We've got warehouse customers who walk parts and parcels from packing to dispatch all day. They want a self-driving cart: open tray with a low rail, a touch screen for a standing person, and it finds its own way and charges itself. They run the machines and pay for repairs, so their own fitter should change a drive motor, the battery or a fuse with hand tools in half an hour. We'd build 300 a year.

It carries 120 kg, in cartons from 250 mm square up, anywhere on a flat area of at least 450 x 260 mm that's under 300 mm off the floor. Top speed 1.2 m/s, indoors on smooth, dusty concrete, with 1:12 ramps. It must hold on those ramps if the power dies. An 8 hour shift on one charge. Keep it within 850 long, 550 wide and 900 high, able to turn round in a 1 m aisle, and under 65 kg empty so two people can lift it onto trestles. Someone will lean 500 N on the rear rail when it's empty, and the nose has to stay down. A 200 N shove on the screen mustn't bend anything. People walk around it, so work to ISO 3691-4. Our dock already exists: two sprung contacts, one above the other, 83.5 and 118.5 mm off the floor. The hand charger gives 54.6 V, 10 A through a GX20-4 plug.

Parts and shop time should stay under €7,000. We're a sheet-metal and light machining shop, so no money for press dies or big moulds, and our deburring drum takes nothing longer than 300 mm.

## Design

Positions are in mm: x forward from the drive wheels, y left, z up from the floor.

**1. What the ramp and the cartons demand**

I allow 59 kg for the robot, so 179 kg laden. A 1:12 ramp pulls back with 179 × 9.81 / 12 = 146 N. Rolling drag at an assumed 2% adds 35 N. The other hard cases are a carton at one end of the tray, a person on the rear rail and a shove on the screen.

**2. Turning in the aisle: drive wheels in the middle**

Two driven wheels on the middle line and four castors let it turn about its own centre. The front bumper corner then sweeps a circle of 821 mm. Drive wheels on the rear castors' line would sweep about 1.36 m at the bumper's corner and fail the 1 m aisle. The castor rows are 560 apart, at x = 271 and -289.

**3. Keeping grip at the foot of a ramp**

Six wheels on a rigid frame lose: with the front castors 271/12 = 23 mm up the ramp, the drive wheels would hang 12 mm clear. Sprung wheels alone also lose. To give 280 N each when laden, the springs would carry 560 N of an empty robot that weighs 579 N, and leave next to nothing on the castors.

So each side has a rocker, with the drive wheel at its nose and the rear castor at its tail. It pivots at x = -200, and the tyre's grip grows with the load. A spring also presses each rocker down with 161 N, 130 mm ahead of its pivot. I estimate 340 N on the two tyres empty and 565 N laden. A swing of 4 degrees lets the wheel stand 17 mm off the castors' line: 14 at the wheel, plus 3 from the castor moving the other way.

The pivots lie behind the centre of any 250 mm carton on the tray, so such a load can't tip the body about them. The rocker is 15 mm aluminium plate, thick enough for M6 threads in its edge.

**4. Motor and brake in 45 mm of width**

Between tyre and side wall there are 45.5 mm. An in-line gearmotor would run into the battery, so the motor goes inside the wheel. On the ramp each wheel needs 181 × 0.085 / 2 = 7.7 N·m; the motor is rated at 8 and peaks at 20. At 1.2 m/s a 170 mm tyre turns at 135 rpm, which needs no reducer.

A spring-applied brake of 16 N·m sits on each axle. Together they give 2 × 16 / 0.085 = 376 N against the ramp's 146 N. Motor and brake hang in a split clamp under the rocker's nose: part one plug, take out two M6 screws, and the whole wheel drops.

**5. Battery and fuses from below**

A battery under the deck would mean lifting off tray, rail and screen to reach it. Mine sits between the wheels on a tray that closes its bay from below. Four screws release it, and it parts from a blind-mate plug. The main fuse hangs through the shelf above, the power board's two sit over a window in it, and all three are reached from the empty bay. They are 58 V types, because a full pack has 54.6 V.

The pack holds 65 cells of 5 Ah, 13 in series and 5 abreast, so 48 × 25 = 1,200 Wh. At 22 × 22 × 70 each they fill 2.2 of the case's 4.9 litres, and the pack weighs 8.4 kg. One of 20 Ah would save 0.9 kg, but have only 8% in hand when new and fall short as it ages.

**6. A slot for the scanner, and what holds up the mast**

The safety scanner needs an open slot round the front, 58 mm high. It runs back to x = 143 and leaves 255 of the scanner's 270 degrees clear. Corner posts would cut into the view, so the side walls reach over the slot as arms 37 mm high with a folded flange. A 200 N shove on the screen puts 200 × 495 / 2 = 49.5 N·m into each arm. With a section modulus of about 650 mm³ at the flange's nut hole, that is 76 MPa, without help from the deck.

The mast stands far enough back that the screen's lower edge lies at x = 355, behind the skirt's front at 357.5. So the bumper is pressed home before the screen touches. With the mast 35 mm further forward, that edge would stand 18 mm ahead of the bumper, and only the scanner would guard it. The tray's flat floor pays for this with 35 mm, and still has 481 against the 450 asked for.

An empty, braked robot lifts its front castors at about 100 N on the screen, and at 200 N it could fall backward over the rear ones. Two steel feet under the rear end, 345 behind the drive wheels and 12 off the floor, catch it at about 7 degrees. From there it takes 579 × 318 / 813 = 226 N to push it over, with its weight taken as over the drive wheels and 200 up. At the foot of a ramp the rear end sinks by 271 / 12 × 145 / 471 = 7 mm, which leaves the feet 5 mm clear.

**7. A shell without dies**

The frame is 2 and 3 mm steel, laser-cut with tenons that locate it for welding. The skirt is 1.5 mm steel in two mirrored halves with rolled corners. A one-piece skirt would be a 2.2 m strip, and a dented side would mean replacing all of it.

The deck is 5 mm aluminium, about 4 kg. The same plate in steel would weigh 12 kg and take the robot past 65 kg.

The cost limit rules out an injection mould for the tray, so it is vacuum-formed from 3 mm ABS. Its flat floor is 481 × 290. The rail is one bent tube on eleven posts; only the left side has a middle post.

**8. Stopping among people, and the wiring**

A safety relay reads the scanner, a pressure-sensitive edge round the front, the stop button and both wheel speeds. With the drive dead and a carton at the front of the tray, I estimate that the tyres pass at least 290 N. Laden down the ramp that is (290 - 146) / 179 = 0.8 m/s², or 0.9 m from 1.2 m/s. The scanner's field at that speed is 2.5 m.

A release button with its own small battery lifts the brakes, so a dead robot can be pushed.

Closed walls keep the wheels' dirt from the battery and boards. Each motor cable has a loop that lets its plug hang below the robot. The screen's leads have slack to lift the deck 200 mm.

**Making**
- Frame, skirt, mast and covers: laser and brake, then welded and powder-coated. Holes close to a bend are drilled after folding.
- Large sheets that hands touch: edges brushed 0.3 mm while flat, since they don't fit the drum. The shelf, 320 long, lacks this in the model, and its fuse window needs it.
- Axles, pins, rims, covers and rear feet: turned. Bearing seats are cut in the same chucking as their spigots, so that they run true.
- Rockers: laser-cut, then pivot bore and axle seat milled in one set-up.
- Mast boot: a small two-part rubber mould.
- Bought: motor parts, brakes, castors, battery, drive, scanner, computer, screen and safety relay.

**Assembly**
1. Weld and coat the frame; build the motors.
2. Fit pivot pins, rockers, springs, castors, bumper and rear feet.
3. Fit switchgear, drive, and the shelf with its boards.
4. Fit slot liner, skirt halves and scanner; clamp in the motors from below.
5. Fit rear panel and charging contacts.
6. Build rail and mast onto the deck, screw it down, then add tray and screen.
7. Screw in the battery from below, last.

**Check against the brief**
- 120 kg: met on paper. A 250 mm carton hard against the front corner puts about 530 N on one castor, rated at 785 N. Braking down a ramp adds about 290 × 330 / 560 / 2 = 85 N, with the laden weight taken as 330 up.
- Flat area and height: met, 481 × 290 at 263 mm.
- Size: met, 743 × 490 × 808 over bumper and aerials, with the charging plug out.
- Turning: not met yet. The 821 mm sweep fits, but crosswise in a 1 m aisle the wall is 500 - 372.5 = 128 mm from the bumper, inside the scanner's smallest driving field of 0.5 m. A turning field and its speed must be worked out.
- Mass: 59 kg estimated, to be weighed.
- 1.2 m/s and 1:12: to be tested. The ramp leaves only 4% of rated torque in hand, on an assumed drag, and long ramps need a heat test.
- Holding without power: met on paper, 376 N of brake and at least 290 N of grip against 146 N. The grip assumes a friction of 0.6, to be tested on dusty concrete.
- 8 hours: 110 W × 8 = 880 Wh, from 1,200 Wh when new and 960 Wh once the pack has faded to 80%. By then only 8% is in hand, so it is to be tested.
- Rear rail: by estimate the nose lifts at 620 N, so 500 N should leave it down; to be tested.
- Screen shove: the arms hold on paper; their 2 mm flanges, which the deck's screws pull on with up to 49.5 / 0.093 = 532 N each, are to be worked out and tested. Backward, the rear feet hold an empty robot up to 226 N on paper, once it rests on them, but only 579 × 318 / 877 = 210 N at the screen's upper edge; whether they also stop its swing after a 200 N shove, and how hard it lands, is to be tested. With so little in hand, the screen's mount must yield backward too. Sideways it falls at 579 × 205 / 738 = 161 N or less, with the tyre's outer edge 205 mm from the middle and the screen 738 mm up, so the screen's mount must yield sideways before a wheel lifts, and spring back. Forward it tips at 579 × 249 / 738 = 195 N or less, with the front castors trailing and touching the floor 249 ahead of the drive wheels, so the mount must yield that way too.
- Dock and charger: heights and plug met, strips centred at 83.5 and 118.5, and a GX20-4 socket. The strips lie 10 mm behind the bumper's nose; the buyer must confirm that the dock's contacts reach them.
- Finding its own way: not shown. Scanner and computer are drawn; the software must be written and tested.
- Screen for a standing person: to be tried with users. Its middle is 738 up, and the height limit leaves 92 to raise it.
- ISO 3691-4: not met as drawn; the rest is to be tested. Nothing senses a person behind the robot, so the safety relay trips above 0.33 m/s astern. A safety edge must also run round the rear, and the speed astern must drop until the robot stops within that edge's travel; this speed has to be worked out, and costs time on leaving the dock. The model that follows has neither this rear edge nor the screen's yielding mount, and it can't be released without them.
- Half-hour repairs: to be tested. Battery, fuse and wheel work needs trestles, the price of keeping the deck closed.
- €7,000: not costed; quotes and shop hours for 300 a year must be added up before release. Vacuum forming, folded sheet and bought castors serve it.
- Another weak spot: the right rail spans 460 mm without a post. Unless a sum shows that it bears a leaning person, it needs a middle post like the left one's.

design.py (build123d, millimetres) builds the pieces and their assembly, and ends with product, the parts list, where each made piece names the folder of its shop programs. Its other words: bodies: what moves as one, the first standing still; joins: how the copies of a body hold; joints: a tree, each at 0 in the pose drawn; flexible: thin and springy; stops: copies that meet at the end of a range; rolls: how it runs on the floor; springs: their two ends; cables: drawn only; order: each copy with the way it comes from, and how far; show: about six seconds of the product at work; along: threaded on before the wire is fixed; carries: the load of its use; yearly: how many are made in a year; spec: the ratings, loads, sizes and flows of such a product; drives: what moves each axis; tools: tool points with their payload. Part 1 of 4:

FILE: design.py
"""Warehouse delivery robot for 120 kg: two braked hub motors on sprung rockers, four castors, an open tray and a screen on a mast.

x points forward, y to the left, z up; the origin is on the floor between the drive wheels.
Frame and body panels share that datum; all other pieces have their own.
"""

import math
from functools import cache

from build123d import *


# Fasteners
CLEAR = {3: 3.4, 4: 4.5, 5: 5.5, 6: 6.6}  # clearance holes
SINK = {3: 6.72, 4: 8.96, 5: 11.2, 6: 13.44}  # ISO 10642 heads
PITCH = {3: 0.5, 4: 0.7, 5: 0.8, 6: 1}
CLINCH = {3: (4.2, 6.3, 1.5), 4: (5.4, 7.9, 2), 5: (6.4, 8.7, 2), 6: (8.7, 11, 4)}  # hole, body, height
FLOATING_NUT = (7.4, 11.2, 4.3)  # M5 clinch nut whose thread floats 0.4 each way
THIN_GROMMET, GROMMET, WIDE_GROMMET = (11, 16, 21), (15, 20, 25), (24, 28, 32)  # bore, hole, lip; the wide one passes a video plug
GROMMET_LIP, GROMMET_BARB = 2, 3

# Body
LENGTH, WIDTH, HEIGHT, CLEARANCE = 730, 460, 260, 45
BUMPER_OUT = 15  # the bumper stands so far beyond the skirt
END, SIDE = (LENGTH - BUMPER_OUT) / 2, WIDTH / 2
CORNER = 80
SKIN = 1.5  # skirt, slot liner and mast; also their inside bend radius
SEAM, GAP = 0.2, 0.6  # between edges that are welded, and between panels that are screwed
EDGE_BREAK = 0.3  # brushed onto the cut edges of the large sheets that a hand meets
DECK_T = 5
DECK_Z = HEIGHT - DECK_T
SLOT_Z0, SLOT_Z1, SLOT_X = 157, 215, 143  # lidar slot
NOSE_X, NOSE_Y = 258, 30  # blunt tip of the slot's rear wall
SLOT_HOLES, SLOT_HOLES_Y = (85, 44), 146  # four mounting holes in the left half of that wall
SLOT_RELIEF = (25, 2)  # in both edges of the slot, at the seam
NOSE_SCREW_X, NOSE_SCREW_PITCH = 272, 20  # two screws blank spare holes before the nose
SLOT_LAP = 6  # slot floor and roof run on behind that wall
BEVEL_X, BEVEL_L, BEVEL_RUN, BEVEL_IN, BEVEL_H = -8, 250, 25, 20, 23  # bevel in each upper side edge
BEVEL_WELD = 1.3  # open corner for the weld round it
LIGHT_Z, LIGHT_H, LIGHT_LEAN = 213, 8, 3
SIDE_LIGHT, REAR_LIGHT = 144, 96  # length of the middle slot
LIGHT_DASHES, LIGHT_WEB = (13, 4.5, 4.5), 3.5
LIGHT_STUD = 42  # from the middle slot's end to the stud
DIFFUSER_T, LIGHT_BAR_H, LIGHT_BAR_T = 3, 16, 6
RECESS_Y, RECESS_D, RECESS_Z = 140, 20, 150  # rear recess: half width, depth, ledge
RECESS_X = -END + RECESS_D
RECESS_LAP, RECESS_TOP_X = 24, -284  # hidden flanges of the rear panel
REAR_SCREWS, REAR_SCREW_Z = (30, 110), 137
VENTS, VENT_Z, VENT = (65, 85, 105), 85, (44, 5)
HATCH, HATCH_Z = (96, 54), 74  # cover low on the rear, over the main switch
HATCH_OPENING, HATCH_SCREWS = (68, 30), (84, 26)
STOP_AT, RESET_AT, POWER_AT, SOCKET_AT = (-14, 188), (-62, 188), (36, 188), (83, 184)  # y and z on the rear panel
RELEASE_AT = (-62, 218)  # the button that frees the brakes
AERIAL_YS, AERIAL_Z, AERIAL_X, AERIAL_TOP, AERIAL_D = (-96, 70, 96), 212, -365, 290, 10
STOP_HEAD, STOP_RISE, STOP_TRAVEL, STOP_DEPTH = 36, 22, 4, 47
BUTTON_TRAVEL, BUTTON_DEPTH = 2.5, 37
GX_FRONT, GX_BACK, GX_PLUG, GX_LEAD, GX_BEND = 13, 13.5, 45, 10, 48  # GX20 connector and its lead
TAB_T, TAB_R, TAB_LEG, TAB_W, TAB_HOLE = 2.5, 2, 18, 16, 11  # welded angle with an M4 clinch nut
TAB_Y, TAB_X = SIDE - SKIN - TAB_HOLE, END - SKIN - TAB_HOLE
DECK_TABS, DECK_TAB_Y = (-245, 230), 142
SLOT_TABS, SLOT_TAB_Y = (160, 180, 249, 269), 80
FLOOR_TABS, FLOOR_TAB_HOLE = (-250, -115, 150), 5  # wide holes let the skirt be lined up

# Frame
FLOOR_Z, FLOOR_T = 52, 3
FLOOR_TOP = FLOOR_Z + FLOOR_T
FLOOR_X0, FLOOR_X1, FLOOR_Y, FLOOR_R = -355, 347, 226, 76
WALL_Y, WALL_T, WALL_FLANGE = 112, 2, 26  # inner face of the side walls
WALL_X0, WALL_X1, WALL_NOTCH = -285, 334, 200
WALL_OUT = WALL_Y + WALL_T
ARM_Z = 218  # underside of the arm that carries deck and mast over the slot
WALL_GROMMET_AT = (-170, 205)  # x and z: the way to a side light, and to the speaker or the brake resistor
NOTCH_X0, NOTCH_X1, NOTCH_Z = -12, 44, 108  # the leads of motor and brake pass here, and drop out with the wheel
INNER_Y, INNER_TOP = 87, 172  # the inner walls flank the battery; each closes a box with a side wall
BAY_Y = INNER_Y + WALL_T  # the floor is open between them
BOX_Y = (BAY_Y + WALL_Y) / 2
CHEEK_TOP = 110  # a cheek in line with each inner wall holds the inner end of the pivot's boss
TENON, TENON_PLAY, WALL_TENON_X, CROSS_TENON_Y = 20, 0.4, 185, 60
FRAME_SCREWS, FRAME_SCREW_Y = (-225, 0, 225, 318), 127
BULKHEAD_X, BULKHEAD_TOP, BULKHEAD_FLANGE = 135, 176, 25
BULKHEAD_WINDOW, BULKHEAD_WINDOW_Z = (90, 56), 132
BRIDGE_T, BRIDGE_L, BRIDGE_W, BRIDGE_HOLE, BRIDGE_HOLE_Z = 3, 124, 330, 16, 70
REAR_BRIDGE_W, REAR_BRIDGE_TOP, SWITCH_LEADS_AT = 233, 125, (11, 100)  # y and z of the grommet for the main switch's leads
REAR_LEG_Y, REAR_LEG_Z = 56, 85  # below that height the bridge's rear leg narrows, clear of the castors
CROSSBAR_X0, CROSSBAR_X1, CROSSBAR_Z, CROSSBAR_T, CROSSBAR_NOTCH = 296, 350, 242, 3, 18
MOTOR_LEAD_D, MOTOR_LEAD_Z, MOTOR_PLUG, MOTOR_PLUG_AT = 7, 143, (14, 55), (48, 97.5)  # the plug's diameter and length, and its x and y
WELL_X0, WELL_X1, CASTOR_WELL = -95, 108, 110
REAR_WELL_X, REAR_WELL_W, REAR_WELL_R, FLOOR_CORNER_X = -231, 130, 50, -295  # the rear wells are open behind

# Castors
CASTOR_ROWS, CASTOR_REAR, CASTOR_Y = 560, -289, 125
CASTOR_XS = (CASTOR_REAR + CASTOR_ROWS, CASTOR_REAR)
CASTOR_D, CASTOR_W, CASTOR_TRAIL, CASTOR_HUB, CASTOR_AXLE = 65, 25, 22, 28, 8
CASTOR_H, CASTOR_PLATE, CASTOR_HOLES, CASTOR_T = 92, (77, 67), (61.5, 51.5), 2.5
CASTOR_RACE, CASTOR_RACE_H = 50, 9
BRIDGE_TOP = CASTOR_H + BRIDGE_T

# Rear feet: they catch the body when a push on the screen tips it backward. At the foot of a 1:12 ramp they come 7 nearer the floor.
REAR_FOOT_X, REAR_FOOT_Y, REAR_FOOT_D, REAR_FOOT_Z = -338, 45, 20, 12
REAR_FOOT_SEAT, REAR_FOOT_BORE, REAR_FOOT_BEVEL = 30, 11, 2  # height of the screw head's seat; the bore takes the head

# Hub motor: its own z runs outboard along the axle from the middle of the tyre
WHEEL_D, TYRE_W, TRACK, RIM_D = 170, 46, 365, 146
AXLE_Z = WHEEL_D / 2
DOME_Z, DOME_D0, DOME_D1 = 35.5, 124, 104  # the outer cover's bulge
RIM_W, RIM_BORE, RIM_STEP = 40, 133, 131
COVER_D, COVER_T, SPIGOT, SPIGOT_PLAY, COVER_PC, COVER_SCREWS = 145, 3, 2.5, 0.05, 139.4, 6
MAGNET_W, MAGNET_BORE, MAGNET_T, POLES = 26, 122, 2.5, 30
STATOR_D, STATOR_BORE, STACK, WINDING_W, SLOTS = 121, 70, 24, 33, 27
INNER_BORE, INNER_D, INNER_W, INNER_RING = 25, 37, 7, 28.8  # 6805-2RS
OUTER_BORE, OUTER_D, OUTER_W, OUTER_RING = 17, 35, 10, 22.8  # 6003-2RS
INNER_BEARING_Z, OUTER_BEARING_Z, BOSS_D, BEARING_GRIP = -18, 22.5, 48, 0.02  # N7 for a turning outer ring
END_PLAY, RING_RELIEF = 0.2, 28  # behind the outer bearing, so that the covers can't clamp the balls, and over its inner ring
SEAL_D, SEAL_W = 32, 4
AXLE_END, AXLE_BORE, AXLE_SEAT, AXLE_COLLAR = -65.5, 9, 22, 28
STUB_D, STUB_END, STUB_PLAY, BEARING_SLIP = 24, -37, 0.05, 0.01  # seal and bearing pass clear over the stub; g6 under the standing inner rings
WAIST_D, AXLE_FLAT, WAIST_PLAY = 21, 9.5, 0.4  # rocker and clamp cap lie in a waist of the stub, whose shoulders hold the axle endwise
BRAKE_D, BRAKE_Z0, BRAKE_Z1, BRAKE_BORE, BRAKE_LEAD_R = 84, -48, -24, 47, 34
BRAKE_SCREWS, BRAKE_THREAD = 62, 8  # two M5 hold the brake to the clamp cap
DISC_D, DISC_ZS, DISC_T, DISC_PLAY = 70, (-34.1, -29.2), 3, 0.2
DRIVER_D, DRIVER_FLATS, DRIVER_Z = 45, 38, -35  # the inner cover's square boss turns the brake's discs
LEAD_HOLE, LEAD_HOLE_Z, SLEEVE_L, SLEEVE_WALL = 8, -2.5, 10, 0.4
HUB_Z0, HUB_Z1, HUB_WEB, HUB_BOSS, HUB_LIP, HUB_CUP = 2, 18, 14, 32, 76, 62
HUB_LEAD_R, HUB_LEAD_D = 22, 10
KEY_W, KEY_L, KEY_DEPTH, KEY_RISE = 6, 14, 3.5, 2.8  # DIN 6885 A
KEY_Z = (HUB_Z0 + HUB_Z1) / 2
CLIP_T, CLIP_GROOVE, CLIP_SLOT = 1.2, 21, 1.3  # DIN 471
CODE_RING = (42, 56, 3)  # bore, diameter, width
READER, READER_PITCH = (36, 11, 1.6), 26  # encoder board
HALL_SLOTS, HALL_R0, HALL_R1, HALL_T = (17, 20, 23), 48, 60, 1.2  # three slots apart, the sensors are a third of an electrical turn apart
PRESS, GLUE, LEAD_IN = 0.03, 0.06, 0.5  # interference, bond gap, chamfer

# Suspension
# On each side a rocker joins the drive wheel to the rear castor, and a spring presses the wheel down. The two wheels bear 340 N empty and 565 N laden.
# The pivots lie far enough back that the front castors stay down with 120 kg anywhere on the tray's floor, or 600 N on the rear rail.
# The swing lets the wheel stand 17 above or below the line of the castors; a 1:12 ramp asks 12.
PIVOT_X, PIVOT_Z, SWING = -200, 80, 4
CHEEK_X0, CHEEK_X1 = CASTOR_REAR + BRIDGE_L / 2, -BULKHEAD_X - WALL_T  # the cheeks reach from the rear bridge to the bulkhead
CHEEK_X = (CHEEK_X0 + CHEEK_X1) / 2
ROCKER_T = 15
ROCKER_Y = TRACK / 2 + BRAKE_Z0 - ROCKER_T / 2
WAIST_Z0, WAIST_Z1 = BRAKE_Z0 - ROCKER_T - WAIST_PLAY, BRAKE_Z0 + WAIST_PLAY
CLAMP_GAP, CLAMP_X, ROCKER_SEAT, ROCKER_THREAD, RIM_THREAD = 0.5, 17, WAIST_D + 0.1, 16, 7
CLAMP_Z = AXLE_Z - AXLE_FLAT + CLAMP_GAP
CAP_L, CAP_T = 76, 15  # its two screws are tightened to 8 N m
CAP_DROP = AXLE_FLAT + CAP_T / 2  # from the axle's axis to the cap's
ROCKER_NOSE, ROCKER_TOP, ROCKER_BACK, ROCKER_LOBE = 28, 106, (-215, 122), (18, 22)  # x and z of the back's corner; half width and depth of the lobe under the pivot
ROCKER_TAIL, ROCKER_KNEE, ROCKER_NECK, ROCKER_RAMP, HORN_W, HORN_ROOT = -320, -243, -110, 26, 24, -50
CASTOR_PAD, CASTOR_PAD_T, PAD_SCREW_PITCH = (77, 72), 6, 44
TAIL_Z = CASTOR_H + CASTOR_PAD_T
SPRING_X, SPRING_WIRE, SPRING_D, SPRING_COILS, SPRING_FREE, SPRING_L = -70, 2.5, 22, 11, 93, 60  # 4.9 N/mm: 161 N, and 117 to 205 N over the swing
SEAT_T, SEAT_PILOT, SEAT_SPIGOT, SEAT_HOLE = 3, (16.4, 8), (5.8, 3), (6, 6)  # diameter and length of each
SPRING_Z = ROCKER_TOP + SEAT_T
LOWER_STOP, UPPER_STOP = (20, 10), (20, 6)  # diameter, thickness; 90 Shore A
LOWER_STOP_X, UPPER_STOP_X = -112, -30
BRACKET_X, BRACKET_Z = (SPRING_X + UPPER_STOP_X) / 2, SPRING_Z + SPRING_L + SEAT_T  # its middle and its underside
BRACKET_L, BRACKET_H, BRACKET_W, BRACKET_T, BRACKET_SCREWS, BRACKET_SCREW_Z = 90, 40, 28, 3, 60, 24
BELLY_Z = round(FLOOR_TOP + LOWER_STOP[1] + (LOWER_STOP_X - PIVOT_X + LOWER_STOP[0] / 2) * math.tan(math.radians(SWING)), 1)
PIVOT_D, PIVOT_PLAY, PIVOT_BOSS, PIVOT_FACE = 20, 0.05, 32, 116  # the boss is welded through wall and cheek, and ends at that y
PIN_SPIGOT, PIN_COLLAR, PIN_COLLAR_T, PIN_GROOVE, PIN_TIP = 26, 30, 2, 19, 2
BUSH_D, BUSH_L, BUSH_FLANGE, BUSH_FLANGE_T = 23, 11.5, 30, 1.5
PIVOT_SLEEVE, PIVOT_SLEEVE_L, PIVOT_SLEEVE_COLLAR, SLEEVE_PRESS = 30, 30, 36, 0.05
SHIM_D, SHIM_T, SHIM_PLAY = 28, 2, 0.2  # DIN 988
SLEEVE_AT = PIN_COLLAR_T + BUSH_FLANGE_T  # from the boss's face
SHIM_AT = SLEEVE_AT + PIVOT_SLEEVE_L + BUSH_FLANGE_T
GROOVE_AT = SHIM_AT + SHIM_T + SHIM_PLAY

# Bumper: a safety edge, which switches wherever it is pressed
BUMPER_H, BUMPER_X0 = 11, 267
BUMPER_JOINT_Y, JOINT_LINE = 142, 0.6  # where its corners are vulcanised to the straight length; width and depth of such a line
BUMPER_T, BUMPER_CORE, BUMPER_LIP, BUMPER_CUT, BUMPER_INNER = 2, 3, 3, 57, 306
BUMPER_Z = FLOOR_Z - BUMPER_T
BUMPER_SCREWS = [(x, s * y) for x, y in ((318, 45), (290, 205)) for s in (1, -1)]

# Charging contacts and sensors
BLOCK_Z, BLOCK_W, BLOCK_H, BLOCK_T, BLOCK_EAR = 101, 118, 62, 4, 10
BLOCK_SCREWS = (126, BLOCK_H - BLOCK_EAR)
STRIP_L, STRIP_H, STRIP_T, STRIP_PITCH, STRIP_SUNK, STRIP_STUDS = 110, 15, 2, 35, 1.2, 72
BLOCK_OPENING, STRIP_PLAY, POCKET_R = (94, 50), 0.4, 3.2
CAMERA, CAMERA_WINDOW, CAMERA_SCREWS = (64, 14, 20), (44, 9), 56
LIDAR_X, LIDAR_D0, LIDAR_D1, LIDAR_Z = 318, 50, 43, 174
LIDAR_FLARE, LIDAR_WINDOW_Z, LIDAR_RINGS = (214, 208), 200, (189, 184)  # heights of its collar's cone, the window's top and two lines round it
LIDAR_BASE, LIDAR_BASE_H, LIDAR_SCREWS = 56, 24, (28, 40)

# Tray and rail
TRAY_X0, TRAY_X1, TRAY_Y, TRAY_R, TRAY_T, TRAY_SHEET = -300, 325, 195, 57, 2.8, 3
TRAY_FLANGE, TRAY_RIM, TRAY_H, TRAY_WELL_X1 = 12, 21, 17, 248
TRAY_DRAFT, TRAY_SLOPE, TRAY_BLEND, TRAY_HOLE = 15, 42, 6, 5
TRAY_SCREWS = ((0, 189), (0, -189), (-294, 85), (-294, -85))
RAIL_D, RAIL_WALL, RAIL_Z, RAIL_R = 15, 1.5, 305, 65
RAIL_X0, RAIL_X1, RAIL_Y, RAIL_GAP = -308, 333, 203, 76
POST_D, POST_L, POST_THREAD = 14, 41, 13
SIDE_POSTS = [(x, y) for x in (-228, 232) for y in (-RAIL_Y, RAIL_Y)] + [(55, RAIL_Y)]  # only the left side has a middle post
END_POSTS = [(RAIL_X0, y) for y in (-126, -42, 42, 126)] + [(RAIL_X1, y) for y in (-120, 120)]

# Mast and screen
MAST_X0, MAST_X1, MAST_Y, MAST_BEVEL = 262, 318, 60, (12, 16)  # so far back that the bumper is pressed home before the screen touches
NECK_Z, HEAD_X, HEAD_Z0, HEAD_Z1 = 635, 250, 675, 775
MAST_IN = MAST_Y - SKIN - SEAM / 2
FOOT_T, FOOT_XS, FOOT_Y, MAST_LEAD_X, MAST_LEAD_Y = 6, (274, 306), 16, 290, 37
PLATE_X0, PLATE_X1, PLATE_Y, PLATE_T, PLATE_SCREW_X, PLATE_SCREW_YS = 215, 352, 108, 6, 228, (35, 90)  # backing under the deck
COVER_ZS, GROMMET_Z, GROMMET_ROOM = (690, 730), 655, 33
BOOT_T, BOOT_H, BOOT_PLAY = 3.3, 4, 0.1
SCREEN_AT, SCREEN_TILT, SCREEN_W, SCREEN_H, SCREEN_T, BEZEL = (315, 0, 738), 30, 232, 162, 14, 13
SCREEN_SEAM = 5  # from the glass side to the line between bezel and case
SCREEN_BACK, VESA, VESA_T = (190, 130, 10), 75, 3  # VESA 75

# Battery and electronics
# The battery is screwed to a tray that closes its bay. With the robot on trestles and four screws out, it comes down by its handle
# and parts from its plug; the main fuse and the power board's two fuses are then in reach, under the shelf.
BATTERY, BATTERY_SCREWS, BATTERY_THREAD = (260, 170, 110), (220, 130), 10
BATTERY_TOP = FLOOR_Z + BATTERY[2]
HANDLE_WELL, HANDLE_D = (110, 64, 36), 12  # sunk in the pack's underside
BATTERY_TRAY_L, BATTERY_TRAY_T, BAY_SCREWS, BAY_HOLE = 312, 3, (296, 150), 6.5  # wide holes, for the welded frame's scatter
BATTERY_PLUG, BATTERY_PLUG_AT, BATTERY_PLUG_SCREWS, SOCKET_DEPTH = (20, 36, 10), (-3, 10), 50, 12  # off the middle, so the pack goes in one way only
FUSE_WINDOW, FUSE_WINDOW_AT = (30, 62), (-106, 43)
SHELF_T, SHELF_Y, SHELF_LIP, SHELF_SCREWS, SHELF_HOLE = 2, 94, 14, (298, 150), 5.5  # wide holes, for the welded frame's scatter
SHELF_TOP = BULKHEAD_TOP + SHELF_T
COMPUTER_X, COMPUTER, COMPUTER_SCREWS = 80, (110, 130, 42), (80, 146)
BOARD, BOARD_T, BOARD_R, BOARD_SCREWS, STANDOFF = (110, 80), 1.6, 3, (100, 70), 10
POWER_BOARD_AT, CONTROL_BOARD_AT = (-80, 44), (-80, -44)
BOARD_Z = BULKHEAD_TOP + STANDOFF
DRIVE_X, DRIVE, DRIVE_SCREWS = -283, (97, 128, 31), (70, 140)
MAIN_SWITCH, MAIN_SWITCH_FLANGE, MAIN_SWITCH_SCREWS = (38, 19, 46), (60, 24), 50
MAIN_SWITCH_X = CASTOR_REAR - BRIDGE_L / 2
CONVERTER, CONVERTER_Y, CONVERTER_SCREWS = (70, 56, 30), 44, 84
CONTACTOR_AT, CONTACTOR_SCREWS = (-192, 50), 58
FUSE_AT, FUSE_SCREWS, FUSE_DROP = (-3, -55), 50, 12  # its cap hangs through the shelf
RELAY_AT, RELAY_SCREWS = (-193, -40), 80
RESISTOR_AT, RESISTOR_SCREWS = (-178, -186), 92
SPEAKER_AT, SPEAKER_SCREWS, SPEAKER_H = (-155, 180), 42, 32
RELEASE_BATTERY, RELEASE_BATTERY_AT, RELEASE_BATTERY_SCREWS = (44, 60, 50), (184, 62), 72
CONTACTOR, FUSE_HOLDER, RELAY, RESISTOR = (42, 42, 55), (20, 36, 10), (60, 68, 95), (80, 40, 20)
LUG_T, PLUG, PLUG_L = 2, 9, 5  # screw lugs and plugs of the bought units
POWER_PLUGS = {"battery": (-42, -14), "drive": (-42, 14), "24 V": (46, 20), "12 V": (46, 3), "dock": (46, -18), "socket": (-24, 33), "precharge": (-4, 33), "switch": (-20, -33), "relay": (0, -33), "link": (20, -33)}
CONTROL_PLUGS = {"24 V": (47, 20), "host": (47, -4), "can": (-47, 12), "link": (20, 33), "left light": (-10, 33), "right light": (-10, -33), "rear light": (-47, -12), "safety": (-28, -33)}
XT60, XT30 = 7.2, 5  # pin pitch

ON = (Align.CENTER, Align.CENTER, Align.MIN)
UNDER = (Align.CENTER, Align.CENTER, Align.MAX)
UP, DOWN, FORE, AFT, LEFT, RIGHT = (0, 0, 1), (0, 0, -1), (1, 0, 0), (-1, 0, 0), (0, 1, 0), (0, -1, 0)
SIDES = (1, -1)  # left, right


def grid(pitch, centre=(0, 0)):
    """The four corners of a hole pattern."""
    return [(centre[0] + i * pitch[0] / 2, centre[1] + j * pitch[1] / 2) for i in SIDES for j in SIDES]


def pair(pitch, centre=(0, 0), along=FORE):
    return [(centre[0] + s * along[0] * pitch / 2, centre[1] + s * along[1] * pitch / 2) for s in SIDES]


def at_end(end, spots):
    """Those of the spots that lie before (end 1) or behind (end -1) the drive wheels."""
    return [p for p in spots if p[0] * end > 0]


def circle(d, count):
    return [(d / 2 * math.cos(k * math.tau / count), d / 2 * math.sin(k * math.tau / count)) for k in range(count)]


def bent(points, t, radii):
    """Section of a bent sheet: one face follows the points and the metal lies to their left; radii are the inside ones."""
    face_line = [Vector(*p) for p in points]
    ways = [(b - a).normalized() for a, b in zip(face_line, face_line[1:])]
    lefts = [Vector(-w.Y, w.X) for w in ways]
    back_line = [p + (m + n) * (t / (1 + m.dot(n))) for p, m, n in zip(face_line, lefts[:1] + lefts, lefts + lefts[-1:])]
    section = Face(Wire.make_polygon(face_line + back_line[::-1]))
    for outer, inner, a, b, r in zip(face_line[1:], back_line[1:], ways, ways[1:], radii):
        if a.cross(b).Z < 0:
            outer, inner = inner, outer
        for spot, radius in ((inner, r), (outer, r + t)):
            section = section.fillet_2d(radius, [section.vertices().sort_by_distance(spot)[0]])
    return section


def outline(points):
    """A face through (x, y) corners; a third number rounds that corner."""
    face = Face(Wire.make_polygon([p[:2] for p in points]))
    for x, y, r in (p for p in points if len(p) == 3):
        face = face.fillet_2d(r, [face.vertices().sort_by_distance((x, y, 0))[0]])
    return face if face.normal_at().Z > 0 else -face


def both_sides(points):
    """An outline from its left half."""
    return [*points, *((p[0], -p[1], *p[2:]) for p in reversed(points))]


def turned(profile):
    """Half section in the XZ plane through (diameter, z) corners."""
    return Plane.XZ * outline([(p[0] / 2, *p[1:]) for p in profile])


def drilled(d, depth):
    """The room of a blind hole that runs down from z = 0."""
    return Solid.revolve(turned([(0, 0), (d, 0), (d, -depth), (0, -depth - 0.3 * d)]), 360, Axis.Z)


def tap_drill(m, depth):
    """Diameter and depth of the hole for a blind thread."""
    return round(m - PITCH[m], 2), depth + 3 * PITCH[m]


def tapped(m, depth):
    """The room of a blind thread that runs down from z = 0."""
    core, deep = tap_drill(m, depth)
    return Solid.revolve(turned([(0, 0), (m, 0), (m, -depth), (core, -depth), (core, -deep), (0, -deep - 0.3 * core)]), 360, Axis.Z)


def cut_edges(sheet, t):
    """Where the cuts meet the two faces of a sheet t thick; the holes for screws, clinch nuts and grommets are left out."""
    faces_at = {}
    for face in sheet.faces():
        for edge in face.edges():
            faces_at.setdefault(edge, []).append(face)
    square = [edge for edge, faces in faces_at.items() if faces[0].normal_at(edge @ 0.5).dot(faces[-1].normal_at(edge @ 0.5)) < 0.5]
    return [edge for edge in square if (edge.radius > WIDE_GROMMET[1] if edge.is_closed else abs(edge.length - t) > 0.01)]


def light_slots(length):
    """A long slot with leaning dashes at each end."""
    spans, start = [], length / 2
    for dash in LIGHT_DASHES:
        spans.append((start + LIGHT_WEB, start + LIGHT_WEB + dash))
        start += LIGHT_WEB + dash
    h, lean = LIGHT_H / 2, LIGHT_LEAN / 2
    middle = outline([(-length / 2 + lean, -h), (length / 2 - lean, -h), (length / 2 + lean, h), (-length / 2 - lean, h)])
    return [middle] + [outline([(s * (a - lean), -h), (s * (b - lean), -h), (s * (b + lean), h), (s * (a + lean), h)]) for a, b in spans for s in SIDES]


# Faces that carry other pieces
BEVEL_SLOPE = Vector(0, -BEVEL_IN, BEVEL_H)
BEVEL_FACE = Plane((BEVEL_X, SIDE, DECK_Z - BEVEL_H), x_dir=FORE, z_dir=BEVEL_SLOPE)  # z runs up the bevel
REAR_FACE = Plane((RECESS_X, 0, 0), x_dir=RIGHT, z_dir=AFT)
REAR_BEVEL = Plane((RECESS_X + RECESS_D / 2, 0, DECK_Z - RECESS_D / 2), x_dir=RIGHT, z_dir=(-1, 0, 1))
BLOCK_FACE = Plane((END, 0, BLOCK_Z), x_dir=LEFT, z_dir=FORE)
SCREEN_FACE = Plane(SCREEN_AT, x_dir=LEFT, z_dir=(math.cos(math.radians(SCREEN_TILT)), 0, math.sin(math.radians(SCREEN_TILT))))
VESA_FACE = SCREEN_FACE.offset(-SCREEN_T - SCREEN_BACK[2])
SHOULDER_X = MAST_X1 - MAST_BEVEL[0]  # where the mast's sides turn into its bevels


def head_z(x):
    """Height of the mast's slanted top at x."""
    return VESA_FACE.origin.Z - (x - VESA_FACE.origin.X) / math.tan(math.radians(SCREEN_TILT))


DECK_SCREWS = [(x, s * y) for s in SIDES for x, y in [*((x, TAB_Y) for x in DECK_TABS), (TAB_X, DECK_TAB_Y)]]
SLOT_SCREWS = [(x, s * y) for s in SIDES for x, y in [*((x, TAB_Y) for x in SLOT_TABS), (TAB_X, SLOT_TAB_Y)]]
FLOOR_SCREWS = [(x, s * TAB_Y) for s in SIDES for x in FLOOR_TABS]
FRAME_SPOTS = [(x, s * FRAME_SCREW_Y) for s in SIDES for x in FRAME_SCREWS]
FOOT_SCREWS = [(x, s * FOOT_Y) for x in FOOT_XS for s in SIDES]
PLATE_SCREWS = [(PLATE_SCREW_X, s * y) for y in PLATE_SCREW_YS for s in SIDES]
CROSSBAR_SCREWS = pair(2 * (WALL_Y - TAB_HOLE), (LIDAR_X, 0), LEFT)
MAST_LEADS = [(MAST_LEAD_X, s * MAST_LEAD_Y) for s in SIDES]
POSTS = SIDE_POSTS + END_POSTS
CASTORS = [(x, s * CASTOR_Y) for x in CASTOR_XS for s in SIDES]
REAR_FEET = pair(2 * REAR_FOOT_Y, (REAR_FOOT_X, 0), LEFT)
BRACKET_SPOTS = pair(BRACKET_SCREWS, (BRACKET_X, BRACKET_Z + BRACKET_SCREW_Z))
SEAT_SPOTS = pair(UPPER_STOP_X - SPRING_X, (0, ROCKER_Y - WALL_OUT))
NOSE_SCREWS = pair(NOSE_SCREW_PITCH, (NOSE_SCREW_X, 0), LEFT)
HATCH_SPOTS = grid(HATCH_SCREWS, (0, HATCH_Z))
MAIN_SWITCH_SPOTS = pair(MAIN_SWITCH_SCREWS, (0, HATCH_Z))
FLOOR_UNITS = pair(CONTACTOR_SCREWS, CONTACTOR_AT, LEFT) + pair(RELAY_SCREWS, RELAY_AT, LEFT) + pair(RESISTOR_SCREWS, RESISTOR_AT)
FRONT_UNITS = pair(RELEASE_BATTERY_SCREWS, RELEASE_BATTERY_AT, LEFT)
SPEAKER_SPOTS = grid((SPEAKER_SCREWS, SPEAKER_SCREWS), SPEAKER_AT)
CONVERTER_SPOTS = grid((CONVERTER_SCREWS, 2 * CONVERTER_Y))
DRIVE_SPOTS = grid(DRIVE_SCREWS, (DRIVE_X, 0))
BOARD_SPOTS = grid(BOARD_SCREWS, POWER_BOARD_AT) + grid(BOARD_SCREWS, CONTROL_BOARD_AT)
SHELF_UNITS = grid(COMPUTER_SCREWS, (COMPUTER_X, 0)) + pair(BATTERY_PLUG_SCREWS, BATTERY_PLUG_AT, LEFT) + pair(FUSE_SCREWS, FUSE_AT, LEFT)
BRAKE_SPOTS = pair(BRAKE_SCREWS, (0, CAP_DROP))
PAD_SCREWS = pair(PAD_SCREW_PITCH, (0, ROCKER_Y - CASTOR_Y))
ROCKER_THREADS = [(x, 0, z) for pitch, middle, z in ((2 * CLAMP_X, 0, CLAMP_Z), (PAD_SCREW_PITCH, CASTOR_REAR, TAIL_Z)) for x, _ in pair(pitch, (middle, 0))]


# ---------------------------------------------------------------- frame


def floor_half(end, edge, holes):
    """The floor before (end 1) or behind (end -1) the battery's bay, with the mortises for the walls, a bulkhead and a bridge."""
    leg = (CASTOR_XS[0] if end > 0 else CASTOR_XS[1]) - end * (BRIDGE_L - BRIDGE_T) / 2
    with BuildPart() as plate:
        with BuildSketch(Plane.XY.offset(FLOOR_Z)):
            add(outline(both_sides([(end * BULKHEAD_X, BAY_Y), *edge])))
            with Locations(pair(2 * WALL_Y + WALL_T, (end * WALL_TENON_X, 0), LEFT)):
                Rectangle(TENON + TENON_PLAY, WALL_T + TENON_PLAY, mode=Mode.SUBTRACT)
            for x, t in ((end * (BULKHEAD_X + WALL_T / 2), WALL_T), (leg, BRIDGE_T)):
                with Locations(pair(2 * CROSS_TENON_Y, (x, 0), LEFT)):
                    Rectangle(t + TENON_PLAY, TENON + TENON_PLAY, mode=Mode.SUBTRACT)
            for spots, d in (*holes, (at_end(end, FLOOR_SCREWS), FLOOR_TAB_HOLE), (at_end(end, grid(BAY_SCREWS)), CLINCH[5][0])):
                with Locations(spots):
                    Circle(d / 2, mode=Mode.SUBTRACT)
        extrude(amount=FLOOR_T)
    return plate.part


def make_floor_plate(brushed=True):
    wheel_well = [(NOTCH_X0, BAY_Y), (NOTCH_X0, WALL_OUT), (WELL_X0, WALL_OUT, 3), (WELL_X0, FLOOR_Y, 3)]  # it leaves the motor's plug open from below
    outer, inner = (CASTOR_Y + s * REAR_WELL_W / 2 for s in SIDES)
    castor_well = [(FLOOR_CORNER_X, FLOOR_Y, 10), (FLOOR_CORNER_X, outer, 10), (REAR_WELL_X, outer, REAR_WELL_R), (REAR_WELL_X, inner, REAR_WELL_R), (FLOOR_X0, inner, 3)]
    half = floor_half(-1, wheel_well + castor_well, ((FLOOR_UNITS, CLINCH[4][0]), (SPEAKER_SPOTS, CLINCH[3][0]), (REAR_FEET, CLINCH[6][0])))
    with BuildPart() as plate:
        add(half)
        with BuildSketch(Plane.XY.offset(FLOOR_Z)):
            with Locations(pair(INNER_Y + BAY_Y, (CHEEK_X, 0), LEFT)):
                Rectangle(TENON + TENON_PLAY, WALL_T + TENON_PLAY)
            with Locations(SPEAKER_AT):
                with GridLocations(8, 0, 4, 1):
                    SlotOverall(30, 4, rotation=90)
        extrude(amount=FLOOR_T, mode=Mode.SUBTRACT)
        if brushed:
            chamfer(cut_edges(plate.part, FLOOR_T), EDGE_BREAK)
    return plate.part


def make_front_floor(brushed=True):
    edge = [(WELL_X1, BAY_Y), (WELL_X1, FLOOR_Y, 3), (FLOOR_X1, FLOOR_Y, FLOOR_R)]
    half = floor_half(1, edge, ((CASTORS[:2], CASTOR_WELL), (FRONT_UNITS + BUMPER_SCREWS, CLINCH[4][0])))
    with BuildPart() as plate:
        add(half)
        if brushed:
            chamfer(cut_edges(plate.part, FLOOR_T), EDGE_BREAK)
    return plate.part


@cache
def make_left_wall(brushed=True):
    front, rear = CASTOR_XS[0] - BRIDGE_L / 2 - SEAM, CASTOR_XS[1] + BRIDGE_L / 2 + SEAM
    tenon = lambda x: [(x - TENON / 2, FLOOR_TOP), (x - TENON / 2, FLOOR_Z), (x + TENON / 2, FLOOR_Z), (x + TENON / 2, FLOOR_TOP)]
    notch = [(NOTCH_X0, FLOOR_TOP), (NOTCH_X0, NOTCH_Z, 8), (NOTCH_X1, NOTCH_Z, 8), (NOTCH_X1, FLOOR_TOP)]
    shape = [(rear, FLOOR_TOP), *tenon(-WALL_TENON_X), *notch, *tenon(WALL_TENON_X), (front, FLOOR_TOP), (front, BRIDGE_TOP), (front + BRIDGE_L - 6, BRIDGE_TOP), (front + BRIDGE_L - 6, SLOT_Z0 - SKIN),
             (WALL_NOTCH, SLOT_Z0 - SKIN, 3), (WALL_NOTCH, ARM_Z, 5), (WALL_X1, ARM_Z), (WALL_X1, DECK_Z), (WALL_X0, DECK_Z), (WALL_X0, RECESS_Z),
             (rear - BRIDGE_L + 20, REAR_BRIDGE_TOP + 10), (rear - BRIDGE_L + 20, REAR_BRIDGE_TOP), (rear, REAR_BRIDGE_TOP)]
    inner_face = Plane.XZ.offset(-WALL_Y)
    with BuildPart() as wall:
        extrude(Plane.YZ * bent([(WALL_Y + WALL_FLANGE, DECK_Z), (WALL_Y, DECK_Z), (WALL_Y, FLOOR_Z)], WALL_T, [WALL_T]), amount=END, both=True)
        extrude(inner_face * outline(shape), amount=2 * WALL_FLANGE, both=True, mode=Mode.INTERSECT)
        with BuildSketch(inner_face):
            for spots, d in (([WALL_GROMMET_AT], GROMMET[1]), ([(PIVOT_X, PIVOT_Z)], PIVOT_BOSS + SEAM), (BRACKET_SPOTS, CLINCH[6][0])):
                with Locations(spots):
                    Circle(d / 2)
        extrude(amount=-WALL_T, mode=Mode.SUBTRACT)
        with Locations([(x, FRAME_SCREW_Y, DECK_Z) for x in FRAME_SCREWS]):
            Hole(FLOATING_NUT[0] / 2, WALL_T)
        if brushed:
            chamfer(cut_edges(wall.part, WALL_T), EDGE_BREAK)
    return wall.part


def make_right_wall(brushed=True):
    return mirror(make_left_wall(brushed), Plane.XZ)


@cache
def make_left_inner_wall():
    """With the side wall it makes a box that backs the spring's bracket, and keeps the wheel's dirt from the electrics."""
    with BuildPart() as wall:
        extrude(Plane.YZ * bent([(WALL_Y, INNER_TOP), (INNER_Y, INNER_TOP), (INNER_Y, FLOOR_Z + GAP)], WALL_T, [WALL_T]), amount=BULKHEAD_X, both=True)
    return wall.part


def make_right_inner_wall():
    return mirror(make_left_inner_wall(), Plane.XZ)


def make_pivot_cheek():
    """It has the frame's x and z, and its middle plane on y = 0."""
    with BuildPart() as cheek:
        with BuildSketch(Plane.XZ):
            with Locations((CHEEK_X, FLOOR_TOP)):
                Rectangle(CHEEK_X1 - CHEEK_X0, CHEEK_TOP - FLOOR_TOP, align=(Align.CENTER, Align.MIN))
                Rectangle(TENON, FLOOR_T, align=(Align.CENTER, Align.MAX))
            with Locations((PIVOT_X, PIVOT_Z)):
                Circle((PIVOT_BOSS + SEAM) / 2, mode=Mode.SUBTRACT)
        extrude(amount=WALL_T / 2, both=True)
    return cheek.part


def make_bulkhead():
    with BuildPart() as bulkhead:
        extrude(Plane.XZ * bent([(BULKHEAD_X + BULKHEAD_FLANGE, BULKHEAD_TOP), (BULKHEAD_X, BULKHEAD_TOP), (BULKHEAD_X, FLOOR_TOP)], WALL_T, [WALL_T]), amount=WALL_Y, both=True)
        with Locations([(BULKHEAD_X + WALL_T / 2, s * CROSS_TENON_Y, FLOOR_Z) for s in SIDES]):
            Box(WALL_T, TENON, FLOOR_T, align=ON)
        with BuildSketch(Plane.YZ.offset(BULKHEAD_X)):
            with Locations((0, BULKHEAD_WINDOW_Z)):
                RectangleRounded(*BULKHEAD_WINDOW, 8)
            with Locations(pair(2 * BOX_Y, (0, MOTOR_LEAD_Z))):  # for the motors' cables; one bulkhead serves both ends
                Circle(THIN_GROMMET[1] / 2)
        extrude(amount=WALL_T, mode=Mode.SUBTRACT)
        with Locations([(x, y, BULKHEAD_TOP) for x, y in grid(SHELF_SCREWS)[:2]]):
            Hole(CLINCH[4][0] / 2, WALL_T)
    return bulkhead.part


def make_castor_bridge():
    leg = BRIDGE_L / 2
    with BuildPart() as bridge:
        extrude(Plane.XZ * bent([(leg, FLOOR_TOP), (leg, BRIDGE_TOP), (-leg, BRIDGE_TOP), (-leg, FLOOR_TOP)], BRIDGE_T, [BRIDGE_T] * 2), amount=BRIDGE_W / 2, both=True)
        with Locations([(BRIDGE_T / 2 - leg, s * CROSS_TENON_Y, FLOOR_Z) for s in SIDES]):
            Box(BRIDGE_T, TENON, FLOOR_T, align=ON)
        with BuildSketch(Plane.XY.offset(BRIDGE_TOP)):
            with Locations([p for s in SIDES for p in grid(CASTOR_HOLES, (0, s * CASTOR_Y))]):
                Circle(CLINCH[6][0] / 2)
            with Locations(CONVERTER_SPOTS):
                Circle(CLINCH[4][0] / 2)
        extrude(amount=-BRIDGE_T, mode=Mode.SUBTRACT)
        with Locations((0, 0, BRIDGE_HOLE_Z)):  # way for the lower charging lead and the safety edge's
            Cylinder(BRIDGE_HOLE / 2, BRIDGE_L, rotation=(0, 90, 0), mode=Mode.SUBTRACT)
    return bridge.part


def make_rear_bridge():
    """It carries the drive and the main switch."""
    front, rear = CASTOR_REAR + BRIDGE_L / 2, CASTOR_REAR - BRIDGE_L / 2
    with BuildPart() as bridge:
        extrude(Plane.XZ * bent([(front, FLOOR_TOP), (front, REAR_BRIDGE_TOP), (rear, REAR_BRIDGE_TOP), (rear, FLOOR_TOP)], BRIDGE_T, [BRIDGE_T] * 2), amount=REAR_BRIDGE_W / 2, both=True)
        with Locations([(front - BRIDGE_T / 2, s * CROSS_TENON_Y, FLOOR_Z) for s in SIDES]):
            Box(BRIDGE_T, TENON, FLOOR_T, align=ON)
        with Locations([(x, y, REAR_BRIDGE_TOP) for x, y in DRIVE_SPOTS]):
            Hole(CLINCH[4][0] / 2, BRIDGE_T)
        with Locations(Plane((front, *SWITCH_LEADS_AT), z_dir=FORE)):
            Hole(GROMMET[1] / 2, BRIDGE_T)
        with BuildSketch(Plane.YZ.offset(rear)):
            with Locations((0, HATCH_Z)):
                RectangleRounded(MAIN_SWITCH[0] + GAP, MAIN_SWITCH[1] + GAP, 1)
            with Locations(MAIN_SWITCH_SPOTS):
                Circle(CLINCH[3][0] / 2)
            with Locations(pair(REAR_BRIDGE_W + 2 * REAR_LEG_Y, (0, FLOOR_TOP))):
                RectangleRounded(REAR_BRIDGE_W, 2 * (REAR_LEG_Z - FLOOR_TOP), 8)
        extrude(amount=BRIDGE_T, mode=Mode.SUBTRACT)
    return bridge.part


def make_crossbar():
    with BuildPart() as bar:
        with BuildSketch(Plane.XY.offset(CROSSBAR_Z)):
            with Locations(((CROSSBAR_X0 + CROSSBAR_X1) / 2, 0)):
                RectangleRounded(CROSSBAR_X1 - CROSSBAR_X0, 2 * (WALL_Y - GAP), 3)
            with Locations([(CROSSBAR_X0, y) for _, y in MAST_LEADS]):  # open notches, so that the screen's leads lift out with the deck
                Circle(CROSSBAR_NOTCH / 2, mode=Mode.SUBTRACT)
            for spots, d in ((CROSSBAR_SCREWS, CLEAR[4]), (grid(LIDAR_SCREWS, (LIDAR_X, 0)), CLEAR[3])):
                with Locations(spots):
                    Circle(d / 2, mode=Mode.SUBTRACT)
        extrude(amount=CROSSBAR_T)
    return bar.part


def make_shelf():
    half = BULKHEAD_X + BULKHEAD_FLANGE
    with BuildPart() as shelf:
        section = [(-SHELF_Y, BULKHEAD_TOP + SHELF_LIP), (-SHELF_Y, BULKHEAD_TOP), (SHELF_Y, BULKHEAD_TOP), (SHELF_Y, BULKHEAD_TOP + SHELF_LIP)]
        extrude(Plane.YZ * bent(section, SHELF_T, [SHELF_T] * 2), amount=half, both=True)
        with BuildSketch(Plane.XY.offset(BULKHEAD_TOP)):
            for spots, d in ((grid(SHELF_SCREWS), SHELF_HOLE), (SHELF_UNITS, CLINCH[4][0]), (BOARD_SPOTS, CLINCH[3][0])):
                with Locations(spots):
                    Circle(d / 2)
            for spot, size, r in ((BATTERY_PLUG_AT, BATTERY_PLUG, 2), (FUSE_AT, FUSE_HOLDER, 2), (FUSE_WINDOW_AT, FUSE_WINDOW, 6)):
                with Locations(spot):
                    RectangleRounded(size[0] + GAP, size[1] + GAP, r)
        extrude(amount=SHELF_T, mode=Mode.SUBTRACT)
    return shelf.part


def make_battery_tray(brushed=True):
    with BuildPart() as tray:
        with BuildSketch(Plane.XY.offset(FLOOR_Z)):
            RectangleRounded(BATTERY_TRAY_L, 2 * BAY_Y, 6)
            RectangleRounded(*HANDLE_WELL[:2], 12, mode=Mode.SUBTRACT)
            for pitch, d in ((BAY_SCREWS, BAY_HOLE), (BATTERY_SCREWS, CLEAR[5])):
                with Locations(grid(pitch)):
                    Circle(d / 2, mode=Mode.SUBTRACT)
        extrude(amount=-BATTERY_TRAY_T)
        if brushed:
            chamfer(cut_edges(tray.part, BATTERY_TRAY_T), EDGE_BREAK)
    return tray.part


def make_board():
    with BuildPart() as board:
        with BuildSketch():
            RectangleRounded(*BOARD, BOARD_R)
            with Locations(grid(BOARD_SCREWS)):
                Circle(1.6, mode=Mode.SUBTRACT)
        extrude(amount=BOARD_T)
    return board.part


def make_power_board():
    return make_board()


def make_control_board():
    return make_board()


# ---------------------------------------------------------------- hub motor


def axle_section():
    stub, inner, outer, hub, c = STUB_D - STUB_PLAY, INNER_BORE - BEARING_SLIP, OUTER_BORE - BEARING_SLIP, AXLE_SEAT + PRESS, LEAD_IN
    shoulder, step, end = INNER_BEARING_Z + INNER_W, OUTER_BEARING_Z - END_PLAY, OUTER_BEARING_Z + OUTER_W
    return [(0, AXLE_END), (stub - 2 * c, AXLE_END), (stub, AXLE_END + c), (stub, WAIST_Z0), (WAIST_D, WAIST_Z0), (WAIST_D, WAIST_Z1), (stub, WAIST_Z1), (stub, STUB_END), (inner, STUB_END + 2 * c),
            (inner, shoulder), (AXLE_COLLAR, shoulder), (AXLE_COLLAR, HUB_Z0),
            (hub, HUB_Z0), (hub, HUB_Z1), (CLIP_GROOVE, HUB_Z1), (CLIP_GROOVE, HUB_Z1 + CLIP_SLOT), (hub, HUB_Z1 + CLIP_SLOT), (hub, step - c), (hub - 2 * c, step),
            (outer, step), (outer, end - c), (outer - 2 * c, end), (0, end)]


def make_axle():
    with BuildPart() as axle:
        revolve(turned(axle_section()), Axis.Z)
        with Locations((0, 0, AXLE_END)):  # the cable's bore
            Cylinder(AXLE_BORE / 2, HUB_Z0 - AXLE_END, align=ON, mode=Mode.SUBTRACT)
        with Locations(Plane((0, 0, LEAD_HOLE_Z), z_dir=LEFT)):
            Cylinder(LEAD_HOLE / 2, AXLE_COLLAR, align=ON, mode=Mode.SUBTRACT)
        with Locations((0, AXLE_FLAT, WAIST_Z0)):  # the flat that the clamp cap holds
            Box(WAIST_D, 5, WAIST_Z1 - WAIST_Z0, align=(Align.CENTER, Align.MIN, Align.MIN), mode=Mode.SUBTRACT)
        with BuildSketch(Plane((0, AXLE_SEAT / 2 - KEY_DEPTH, KEY_Z), x_dir=UP, z_dir=LEFT)):
            SlotOverall(KEY_L, KEY_W)
        extrude(amount=KEY_W, mode=Mode.SUBTRACT)
    return axle.part


def stator_hub_section():
    seat, c = STATOR_BORE - GLUE, LEAD_IN
    return [(HUB_CUP, -STACK / 2), (seat - 2 * c, -STACK / 2), (seat, c - STACK / 2), (seat, STACK / 2), (HUB_LIP, STACK / 2), (HUB_LIP, HUB_WEB), (HUB_BOSS, HUB_WEB), (HUB_BOSS, HUB_Z1),
            (AXLE_SEAT, HUB_Z1), (AXLE_SEAT, HUB_Z0 + c), (AXLE_SEAT + 2 * c, HUB_Z0), (HUB_CUP, HUB_Z0)]


def make_stator_hub():
    with BuildPart() as hub:
        revolve(turned(stator_hub_section()), Axis.Z)
        with BuildSketch():
            Rectangle(AXLE_SEAT / 2 + KEY_RISE, KEY_W, align=(Align.MIN, Align.CENTER))
            with Locations((HUB_LEAD_R, 0)):
                Circle(HUB_LEAD_D / 2)
            with Locations(pair(READER_PITCH, (-HUB_LEAD_R, 0), LEFT)):  # M3 for the encoder board
                Circle(1.5)
        extrude(amount=HUB_Z1, mode=Mode.SUBTRACT)
    return hub.part


def rim_section():
    h, c, d = RIM_W / 2, LEAD_IN, RIM_D - GLUE
    return [(RIM_BORE + 2 * c, -h), (d - 2 * c, -h), (d, c - h), (d, h - c), (d - 2 * c, h), (RIM_STEP + 2 * c, h), (RIM_STEP, h - c), (RIM_STEP, MAGNET_W / 2), (RIM_BORE, MAGNET_W / 2), (RIM_BORE, c - h)]


def make_rim():
    with BuildPart() as rim:
        revolve(turned(rim_section()), Axis.Z)
        with Locations([Plane((x, y, s * RIM_W / 2), z_dir=(0, 0, s)) for x, y in circle(COVER_PC, COVER_SCREWS) for s in SIDES]):
            add(tapped(3, RIM_THREAD), mode=Mode.SUBTRACT)
    return rim.part

def inner_cover_section():
    h, c, spigot = RIM_W / 2, LEAD_IN, RIM_BORE - SPIGOT_PLAY
    face, boss, seat = -h - COVER_T, INNER_BEARING_Z + INNER_W, INNER_D - BEARING_GRIP
    return [(SEAL_D + 2 * c, DRIVER_Z), (DRIVER_D - 2 * c, DRIVER_Z), (DRIVER_D, DRIVER_Z + c), (DRIVER_D, face), (COVER_D - 2 * c, face), (COVER_D, face + c), (COVER_D, -h),
            (spigot, -h), (spigot, SPIGOT - h - c), (spigot - 2 * c, SPIGOT - h), (BOSS_D, SPIGOT - h), (BOSS_D, boss),
            (seat + 2 * c, boss), (seat, boss - c), (seat, INNER_BEARING_Z), (SEAL_D, INNER_BEARING_Z), (SEAL_D, DRIVER_Z + c)]


def make_inner_cover():
    with BuildPart() as cover:
        revolve(turned(inner_cover_section()), Axis.Z)
        with BuildSketch(Plane.XY.offset(DRIVER_Z)):  # four flats for the brake's discs
            Circle(DRIVER_D)
            Rectangle(DRIVER_FLATS, DRIVER_FLATS, mode=Mode.SUBTRACT)
        extrude(amount=BRAKE_Z1 - DRIVER_Z, mode=Mode.SUBTRACT)
        with Locations(circle(COVER_PC, COVER_SCREWS)):
            Hole(CLEAR[3] / 2)
    return cover.part


def outer_cover_section():
    h, c, spigot = RIM_W / 2, LEAD_IN, RIM_STEP - SPIGOT_PLAY
    face, floor, seat, bore = h + COVER_T, OUTER_BEARING_Z + OUTER_W, CODE_RING[1] + GLUE, OUTER_D - BEARING_GRIP
    return [(0, DOME_Z), (DOME_D1, DOME_Z), (DOME_D0, face), (COVER_D - 2 * c, face), (COVER_D, face - c), (COVER_D, h), (spigot, h), (spigot, h - SPIGOT + c), (spigot - 2 * c, h - SPIGOT),
            (DOME_D0 + 2, h - SPIGOT), (DOME_D0 - 10, OUTER_BEARING_Z - 1), (seat, OUTER_BEARING_Z - 1), (seat, OUTER_BEARING_Z), (bore + 2 * c, OUTER_BEARING_Z), (bore, OUTER_BEARING_Z + c),
            (bore, floor), (RING_RELIEF, floor), (RING_RELIEF, floor + 0.8), (0, floor + 0.8)]


def make_outer_cover():
    with BuildPart() as cover:
        revolve(turned(outer_cover_section()), Axis.Z)
        with Locations(circle(COVER_PC, COVER_SCREWS)):
            Hole(CLEAR[3] / 2)
    return cover.part


# ---------------------------------------------------------------- suspension


def rocker_outline():
    """Side view, from the nose over the axle to the tail over the castor. At the end of the swing the horn lies flat on the upper stop."""
    (half, deep), pivot = ROCKER_LOBE, Vector(PIVOT_X, PIVOT_Z)
    tips = [pivot + (Vector(spot) - pivot).rotate(Axis.Z, -SWING) for spot in pair(HORN_W, (UPPER_STOP_X, BRACKET_Z - UPPER_STOP[1]))]
    horn = [(ROCKER_NOSE, ROCKER_TOP, 20), *((tip.X, tip.Y, 2) for tip in tips), (HORN_ROOT, ROCKER_TOP, 6)]
    tail = [(ROCKER_NECK, ROCKER_TOP, 100), (*ROCKER_BACK, 100), (ROCKER_TAIL, ROCKER_BACK[1], 6), (ROCKER_TAIL, TAIL_Z), (ROCKER_KNEE, TAIL_Z, 8)]
    lobe = [(PIVOT_X - half, PIVOT_Z - deep, 16), (PIVOT_X + half, PIVOT_Z - deep, 16), (PIVOT_X + half + ROCKER_RAMP, BELLY_Z, 20)]
    return outline([(ROCKER_NOSE, CLAMP_Z), *horn, *tail, *lobe, (HORN_ROOT - ROCKER_RAMP, BELLY_Z, 20), (HORN_ROOT, CLAMP_Z, 20)])


def make_rocker():
    """It has the frame's x and z, and its middle plane on y = 0."""
    with BuildPart() as rocker:
        extrude(Plane.XZ * rocker_outline(), amount=ROCKER_T / 2, both=True)
        with BuildSketch(Plane.XZ):  # the axle's seat opens downward
            with Locations((0, AXLE_Z)):
                Circle(ROCKER_SEAT / 2)
                Rectangle(ROCKER_SEAT, ROCKER_SEAT, align=(Align.CENTER, Align.MAX))
            with Locations((PIVOT_X, PIVOT_Z)):
                Circle(PIVOT_SLEEVE / 2)
        extrude(amount=ROCKER_T, both=True, mode=Mode.SUBTRACT)
        with Locations([Plane(spot, z_dir=DOWN) for spot in ROCKER_THREADS]):
            add(tapped(6, ROCKER_THREAD), mode=Mode.SUBTRACT)
        with Locations((SPRING_X, 0, ROCKER_TOP)):
            add(drilled(*SEAT_HOLE), mode=Mode.SUBTRACT)
    return rocker.part


def make_clamp_cap():
    """A square bar on the x axis. It bears on the axle's flat and carries the brake, so it takes the torque of both."""
    with BuildPart() as cap:
        Box(CAP_L, ROCKER_T, CAP_T)
        with Locations(pair(2 * CLAMP_X)):
            Hole(CLEAR[6] / 2)
        with Locations([Plane((x, 0, 0), z_dir=LEFT) for x, _ in pair(BRAKE_SCREWS)]):
            Hole(CLEAR[5] / 2)
    return cap.part


def make_spring():
    return ring(SPRING_D - 2 * SPRING_WIRE, SPRING_D, SPRING_L)


def spring_seat_section():
    (spigot, sunk), (pilot, rise), c = SEAT_SPIGOT, SEAT_PILOT, LEAD_IN
    return [(0, -sunk), (spigot - 2 * c, -sunk), (spigot, c - sunk), (spigot, 0), (SPRING_D, 0), (SPRING_D, SEAT_T), (pilot, SEAT_T), (pilot, SEAT_T + rise - 2 * c), (pilot - 4 * c, SEAT_T + rise), (0, SEAT_T + rise)]


def make_spring_seat():
    with BuildPart() as seat:
        revolve(turned(spring_seat_section()), Axis.Z)
    return seat.part


def make_spring_bracket():
    """Its back lies on y = 0 and its underside on z = 0; with two holes for the seat, it serves either side."""
    with BuildPart() as bracket:
        extrude(Plane.YZ * bent([(0, BRACKET_H), (0, 0), (BRACKET_W, 0)], BRACKET_T, [BRACKET_T]), amount=BRACKET_L / 2, both=True)
        with Locations([(x, y, BRACKET_T) for x, y in SEAT_SPOTS]):
            Hole(SEAT_HOLE[0] / 2, BRACKET_T)
        with Locations([Plane((x, 0, BRACKET_SCREW_Z), z_dir=RIGHT) for x, _ in pair(BRACKET_SCREWS)]):
            Hole(CLEAR[6] / 2, BRACKET_T)
    return bracket.part


def make_castor_pad():
    with BuildPart() as pad:
        with BuildSketch():
            RectangleRounded(*CASTOR_PAD, 4)
            with Locations(grid(CASTOR_HOLES)):  # M6
                Circle(3, mode=Mode.SUBTRACT)
        extrude(amount=CASTOR_PAD_T)
        with Locations([Plane((x, y, 0), z_dir=DOWN) for x, y in PAD_SCREWS]):
            CounterSinkHole(CLEAR[6] / 2, SINK[6] / 2, counter_sink_angle=90)
    return pad.part


def rear_foot_section():
    """Its z runs up from the foot's lower end to the floor plate."""
    top, seat, c = FLOOR_Z - REAR_FOOT_Z, REAR_FOOT_SEAT - REAR_FOOT_Z, LEAD_IN
    return [(REAR_FOOT_BORE, 0), (REAR_FOOT_D - 2 * REAR_FOOT_BEVEL, 0), (REAR_FOOT_D, REAR_FOOT_BEVEL), (REAR_FOOT_D, top - c), (REAR_FOOT_D - 2 * c, top),
            (CLEAR[6], top), (CLEAR[6], seat), (REAR_FOOT_BORE, seat)]


def make_rear_foot():
    with BuildPart() as foot:
        revolve(turned(rear_foot_section()), Axis.Z)
    return foot.part


def pivot_boss_section():
    """Like the pin's, its z runs outboard from the boss's face."""
    back, c = INNER_Y - PIVOT_FACE, LEAD_IN
    return [(PIVOT_D, back), (PIVOT_BOSS, back), (PIVOT_BOSS, -c), (PIVOT_BOSS - 2 * c, 0), (PIVOT_D + 2 * c, 0), (PIVOT_D, -c)]


def make_pivot_boss():
    with BuildPart() as boss:
        revolve(turned(pivot_boss_section()), Axis.Z)
    return boss.part


def pivot_pin_section():
    spigot, journal, end, c = PIVOT_D + PRESS, PIVOT_D - PIVOT_PLAY, GROOVE_AT + CLIP_SLOT + PIN_TIP, LEAD_IN
    return [(0, -PIN_SPIGOT), (spigot - 2 * c, -PIN_SPIGOT), (spigot, c - PIN_SPIGOT), (spigot, 0), (PIN_COLLAR, 0), (PIN_COLLAR, PIN_COLLAR_T), (journal, PIN_COLLAR_T),
            (journal, GROOVE_AT), (PIN_GROOVE, GROOVE_AT), (PIN_GROOVE, GROOVE_AT + CLIP_SLOT), (journal, GROOVE_AT + CLIP_SLOT), (journal, end - c), (journal - 2 * c, end), (0, end)]


def make_pivot_pin():
    with BuildPart() as pivot:
        revolve(turned(pivot_pin_section()), Axis.Z)
    return pivot.part


def pivot_sleeve_section():
    seat, end, c = PIVOT_SLEEVE + SLEEVE_PRESS, PIVOT_SLEEVE_L, LEAD_IN
    return [(BUSH_D + 2 * c, 0), (seat - 2 * c, 0), (seat, c), (seat, ROCKER_T), (PIVOT_SLEEVE_COLLAR, ROCKER_T), (PIVOT_SLEEVE_COLLAR, end - c), (PIVOT_SLEEVE_COLLAR - 2 * c, end),
            (BUSH_D + 2 * c, end), (BUSH_D, end - c), (BUSH_D, c)]
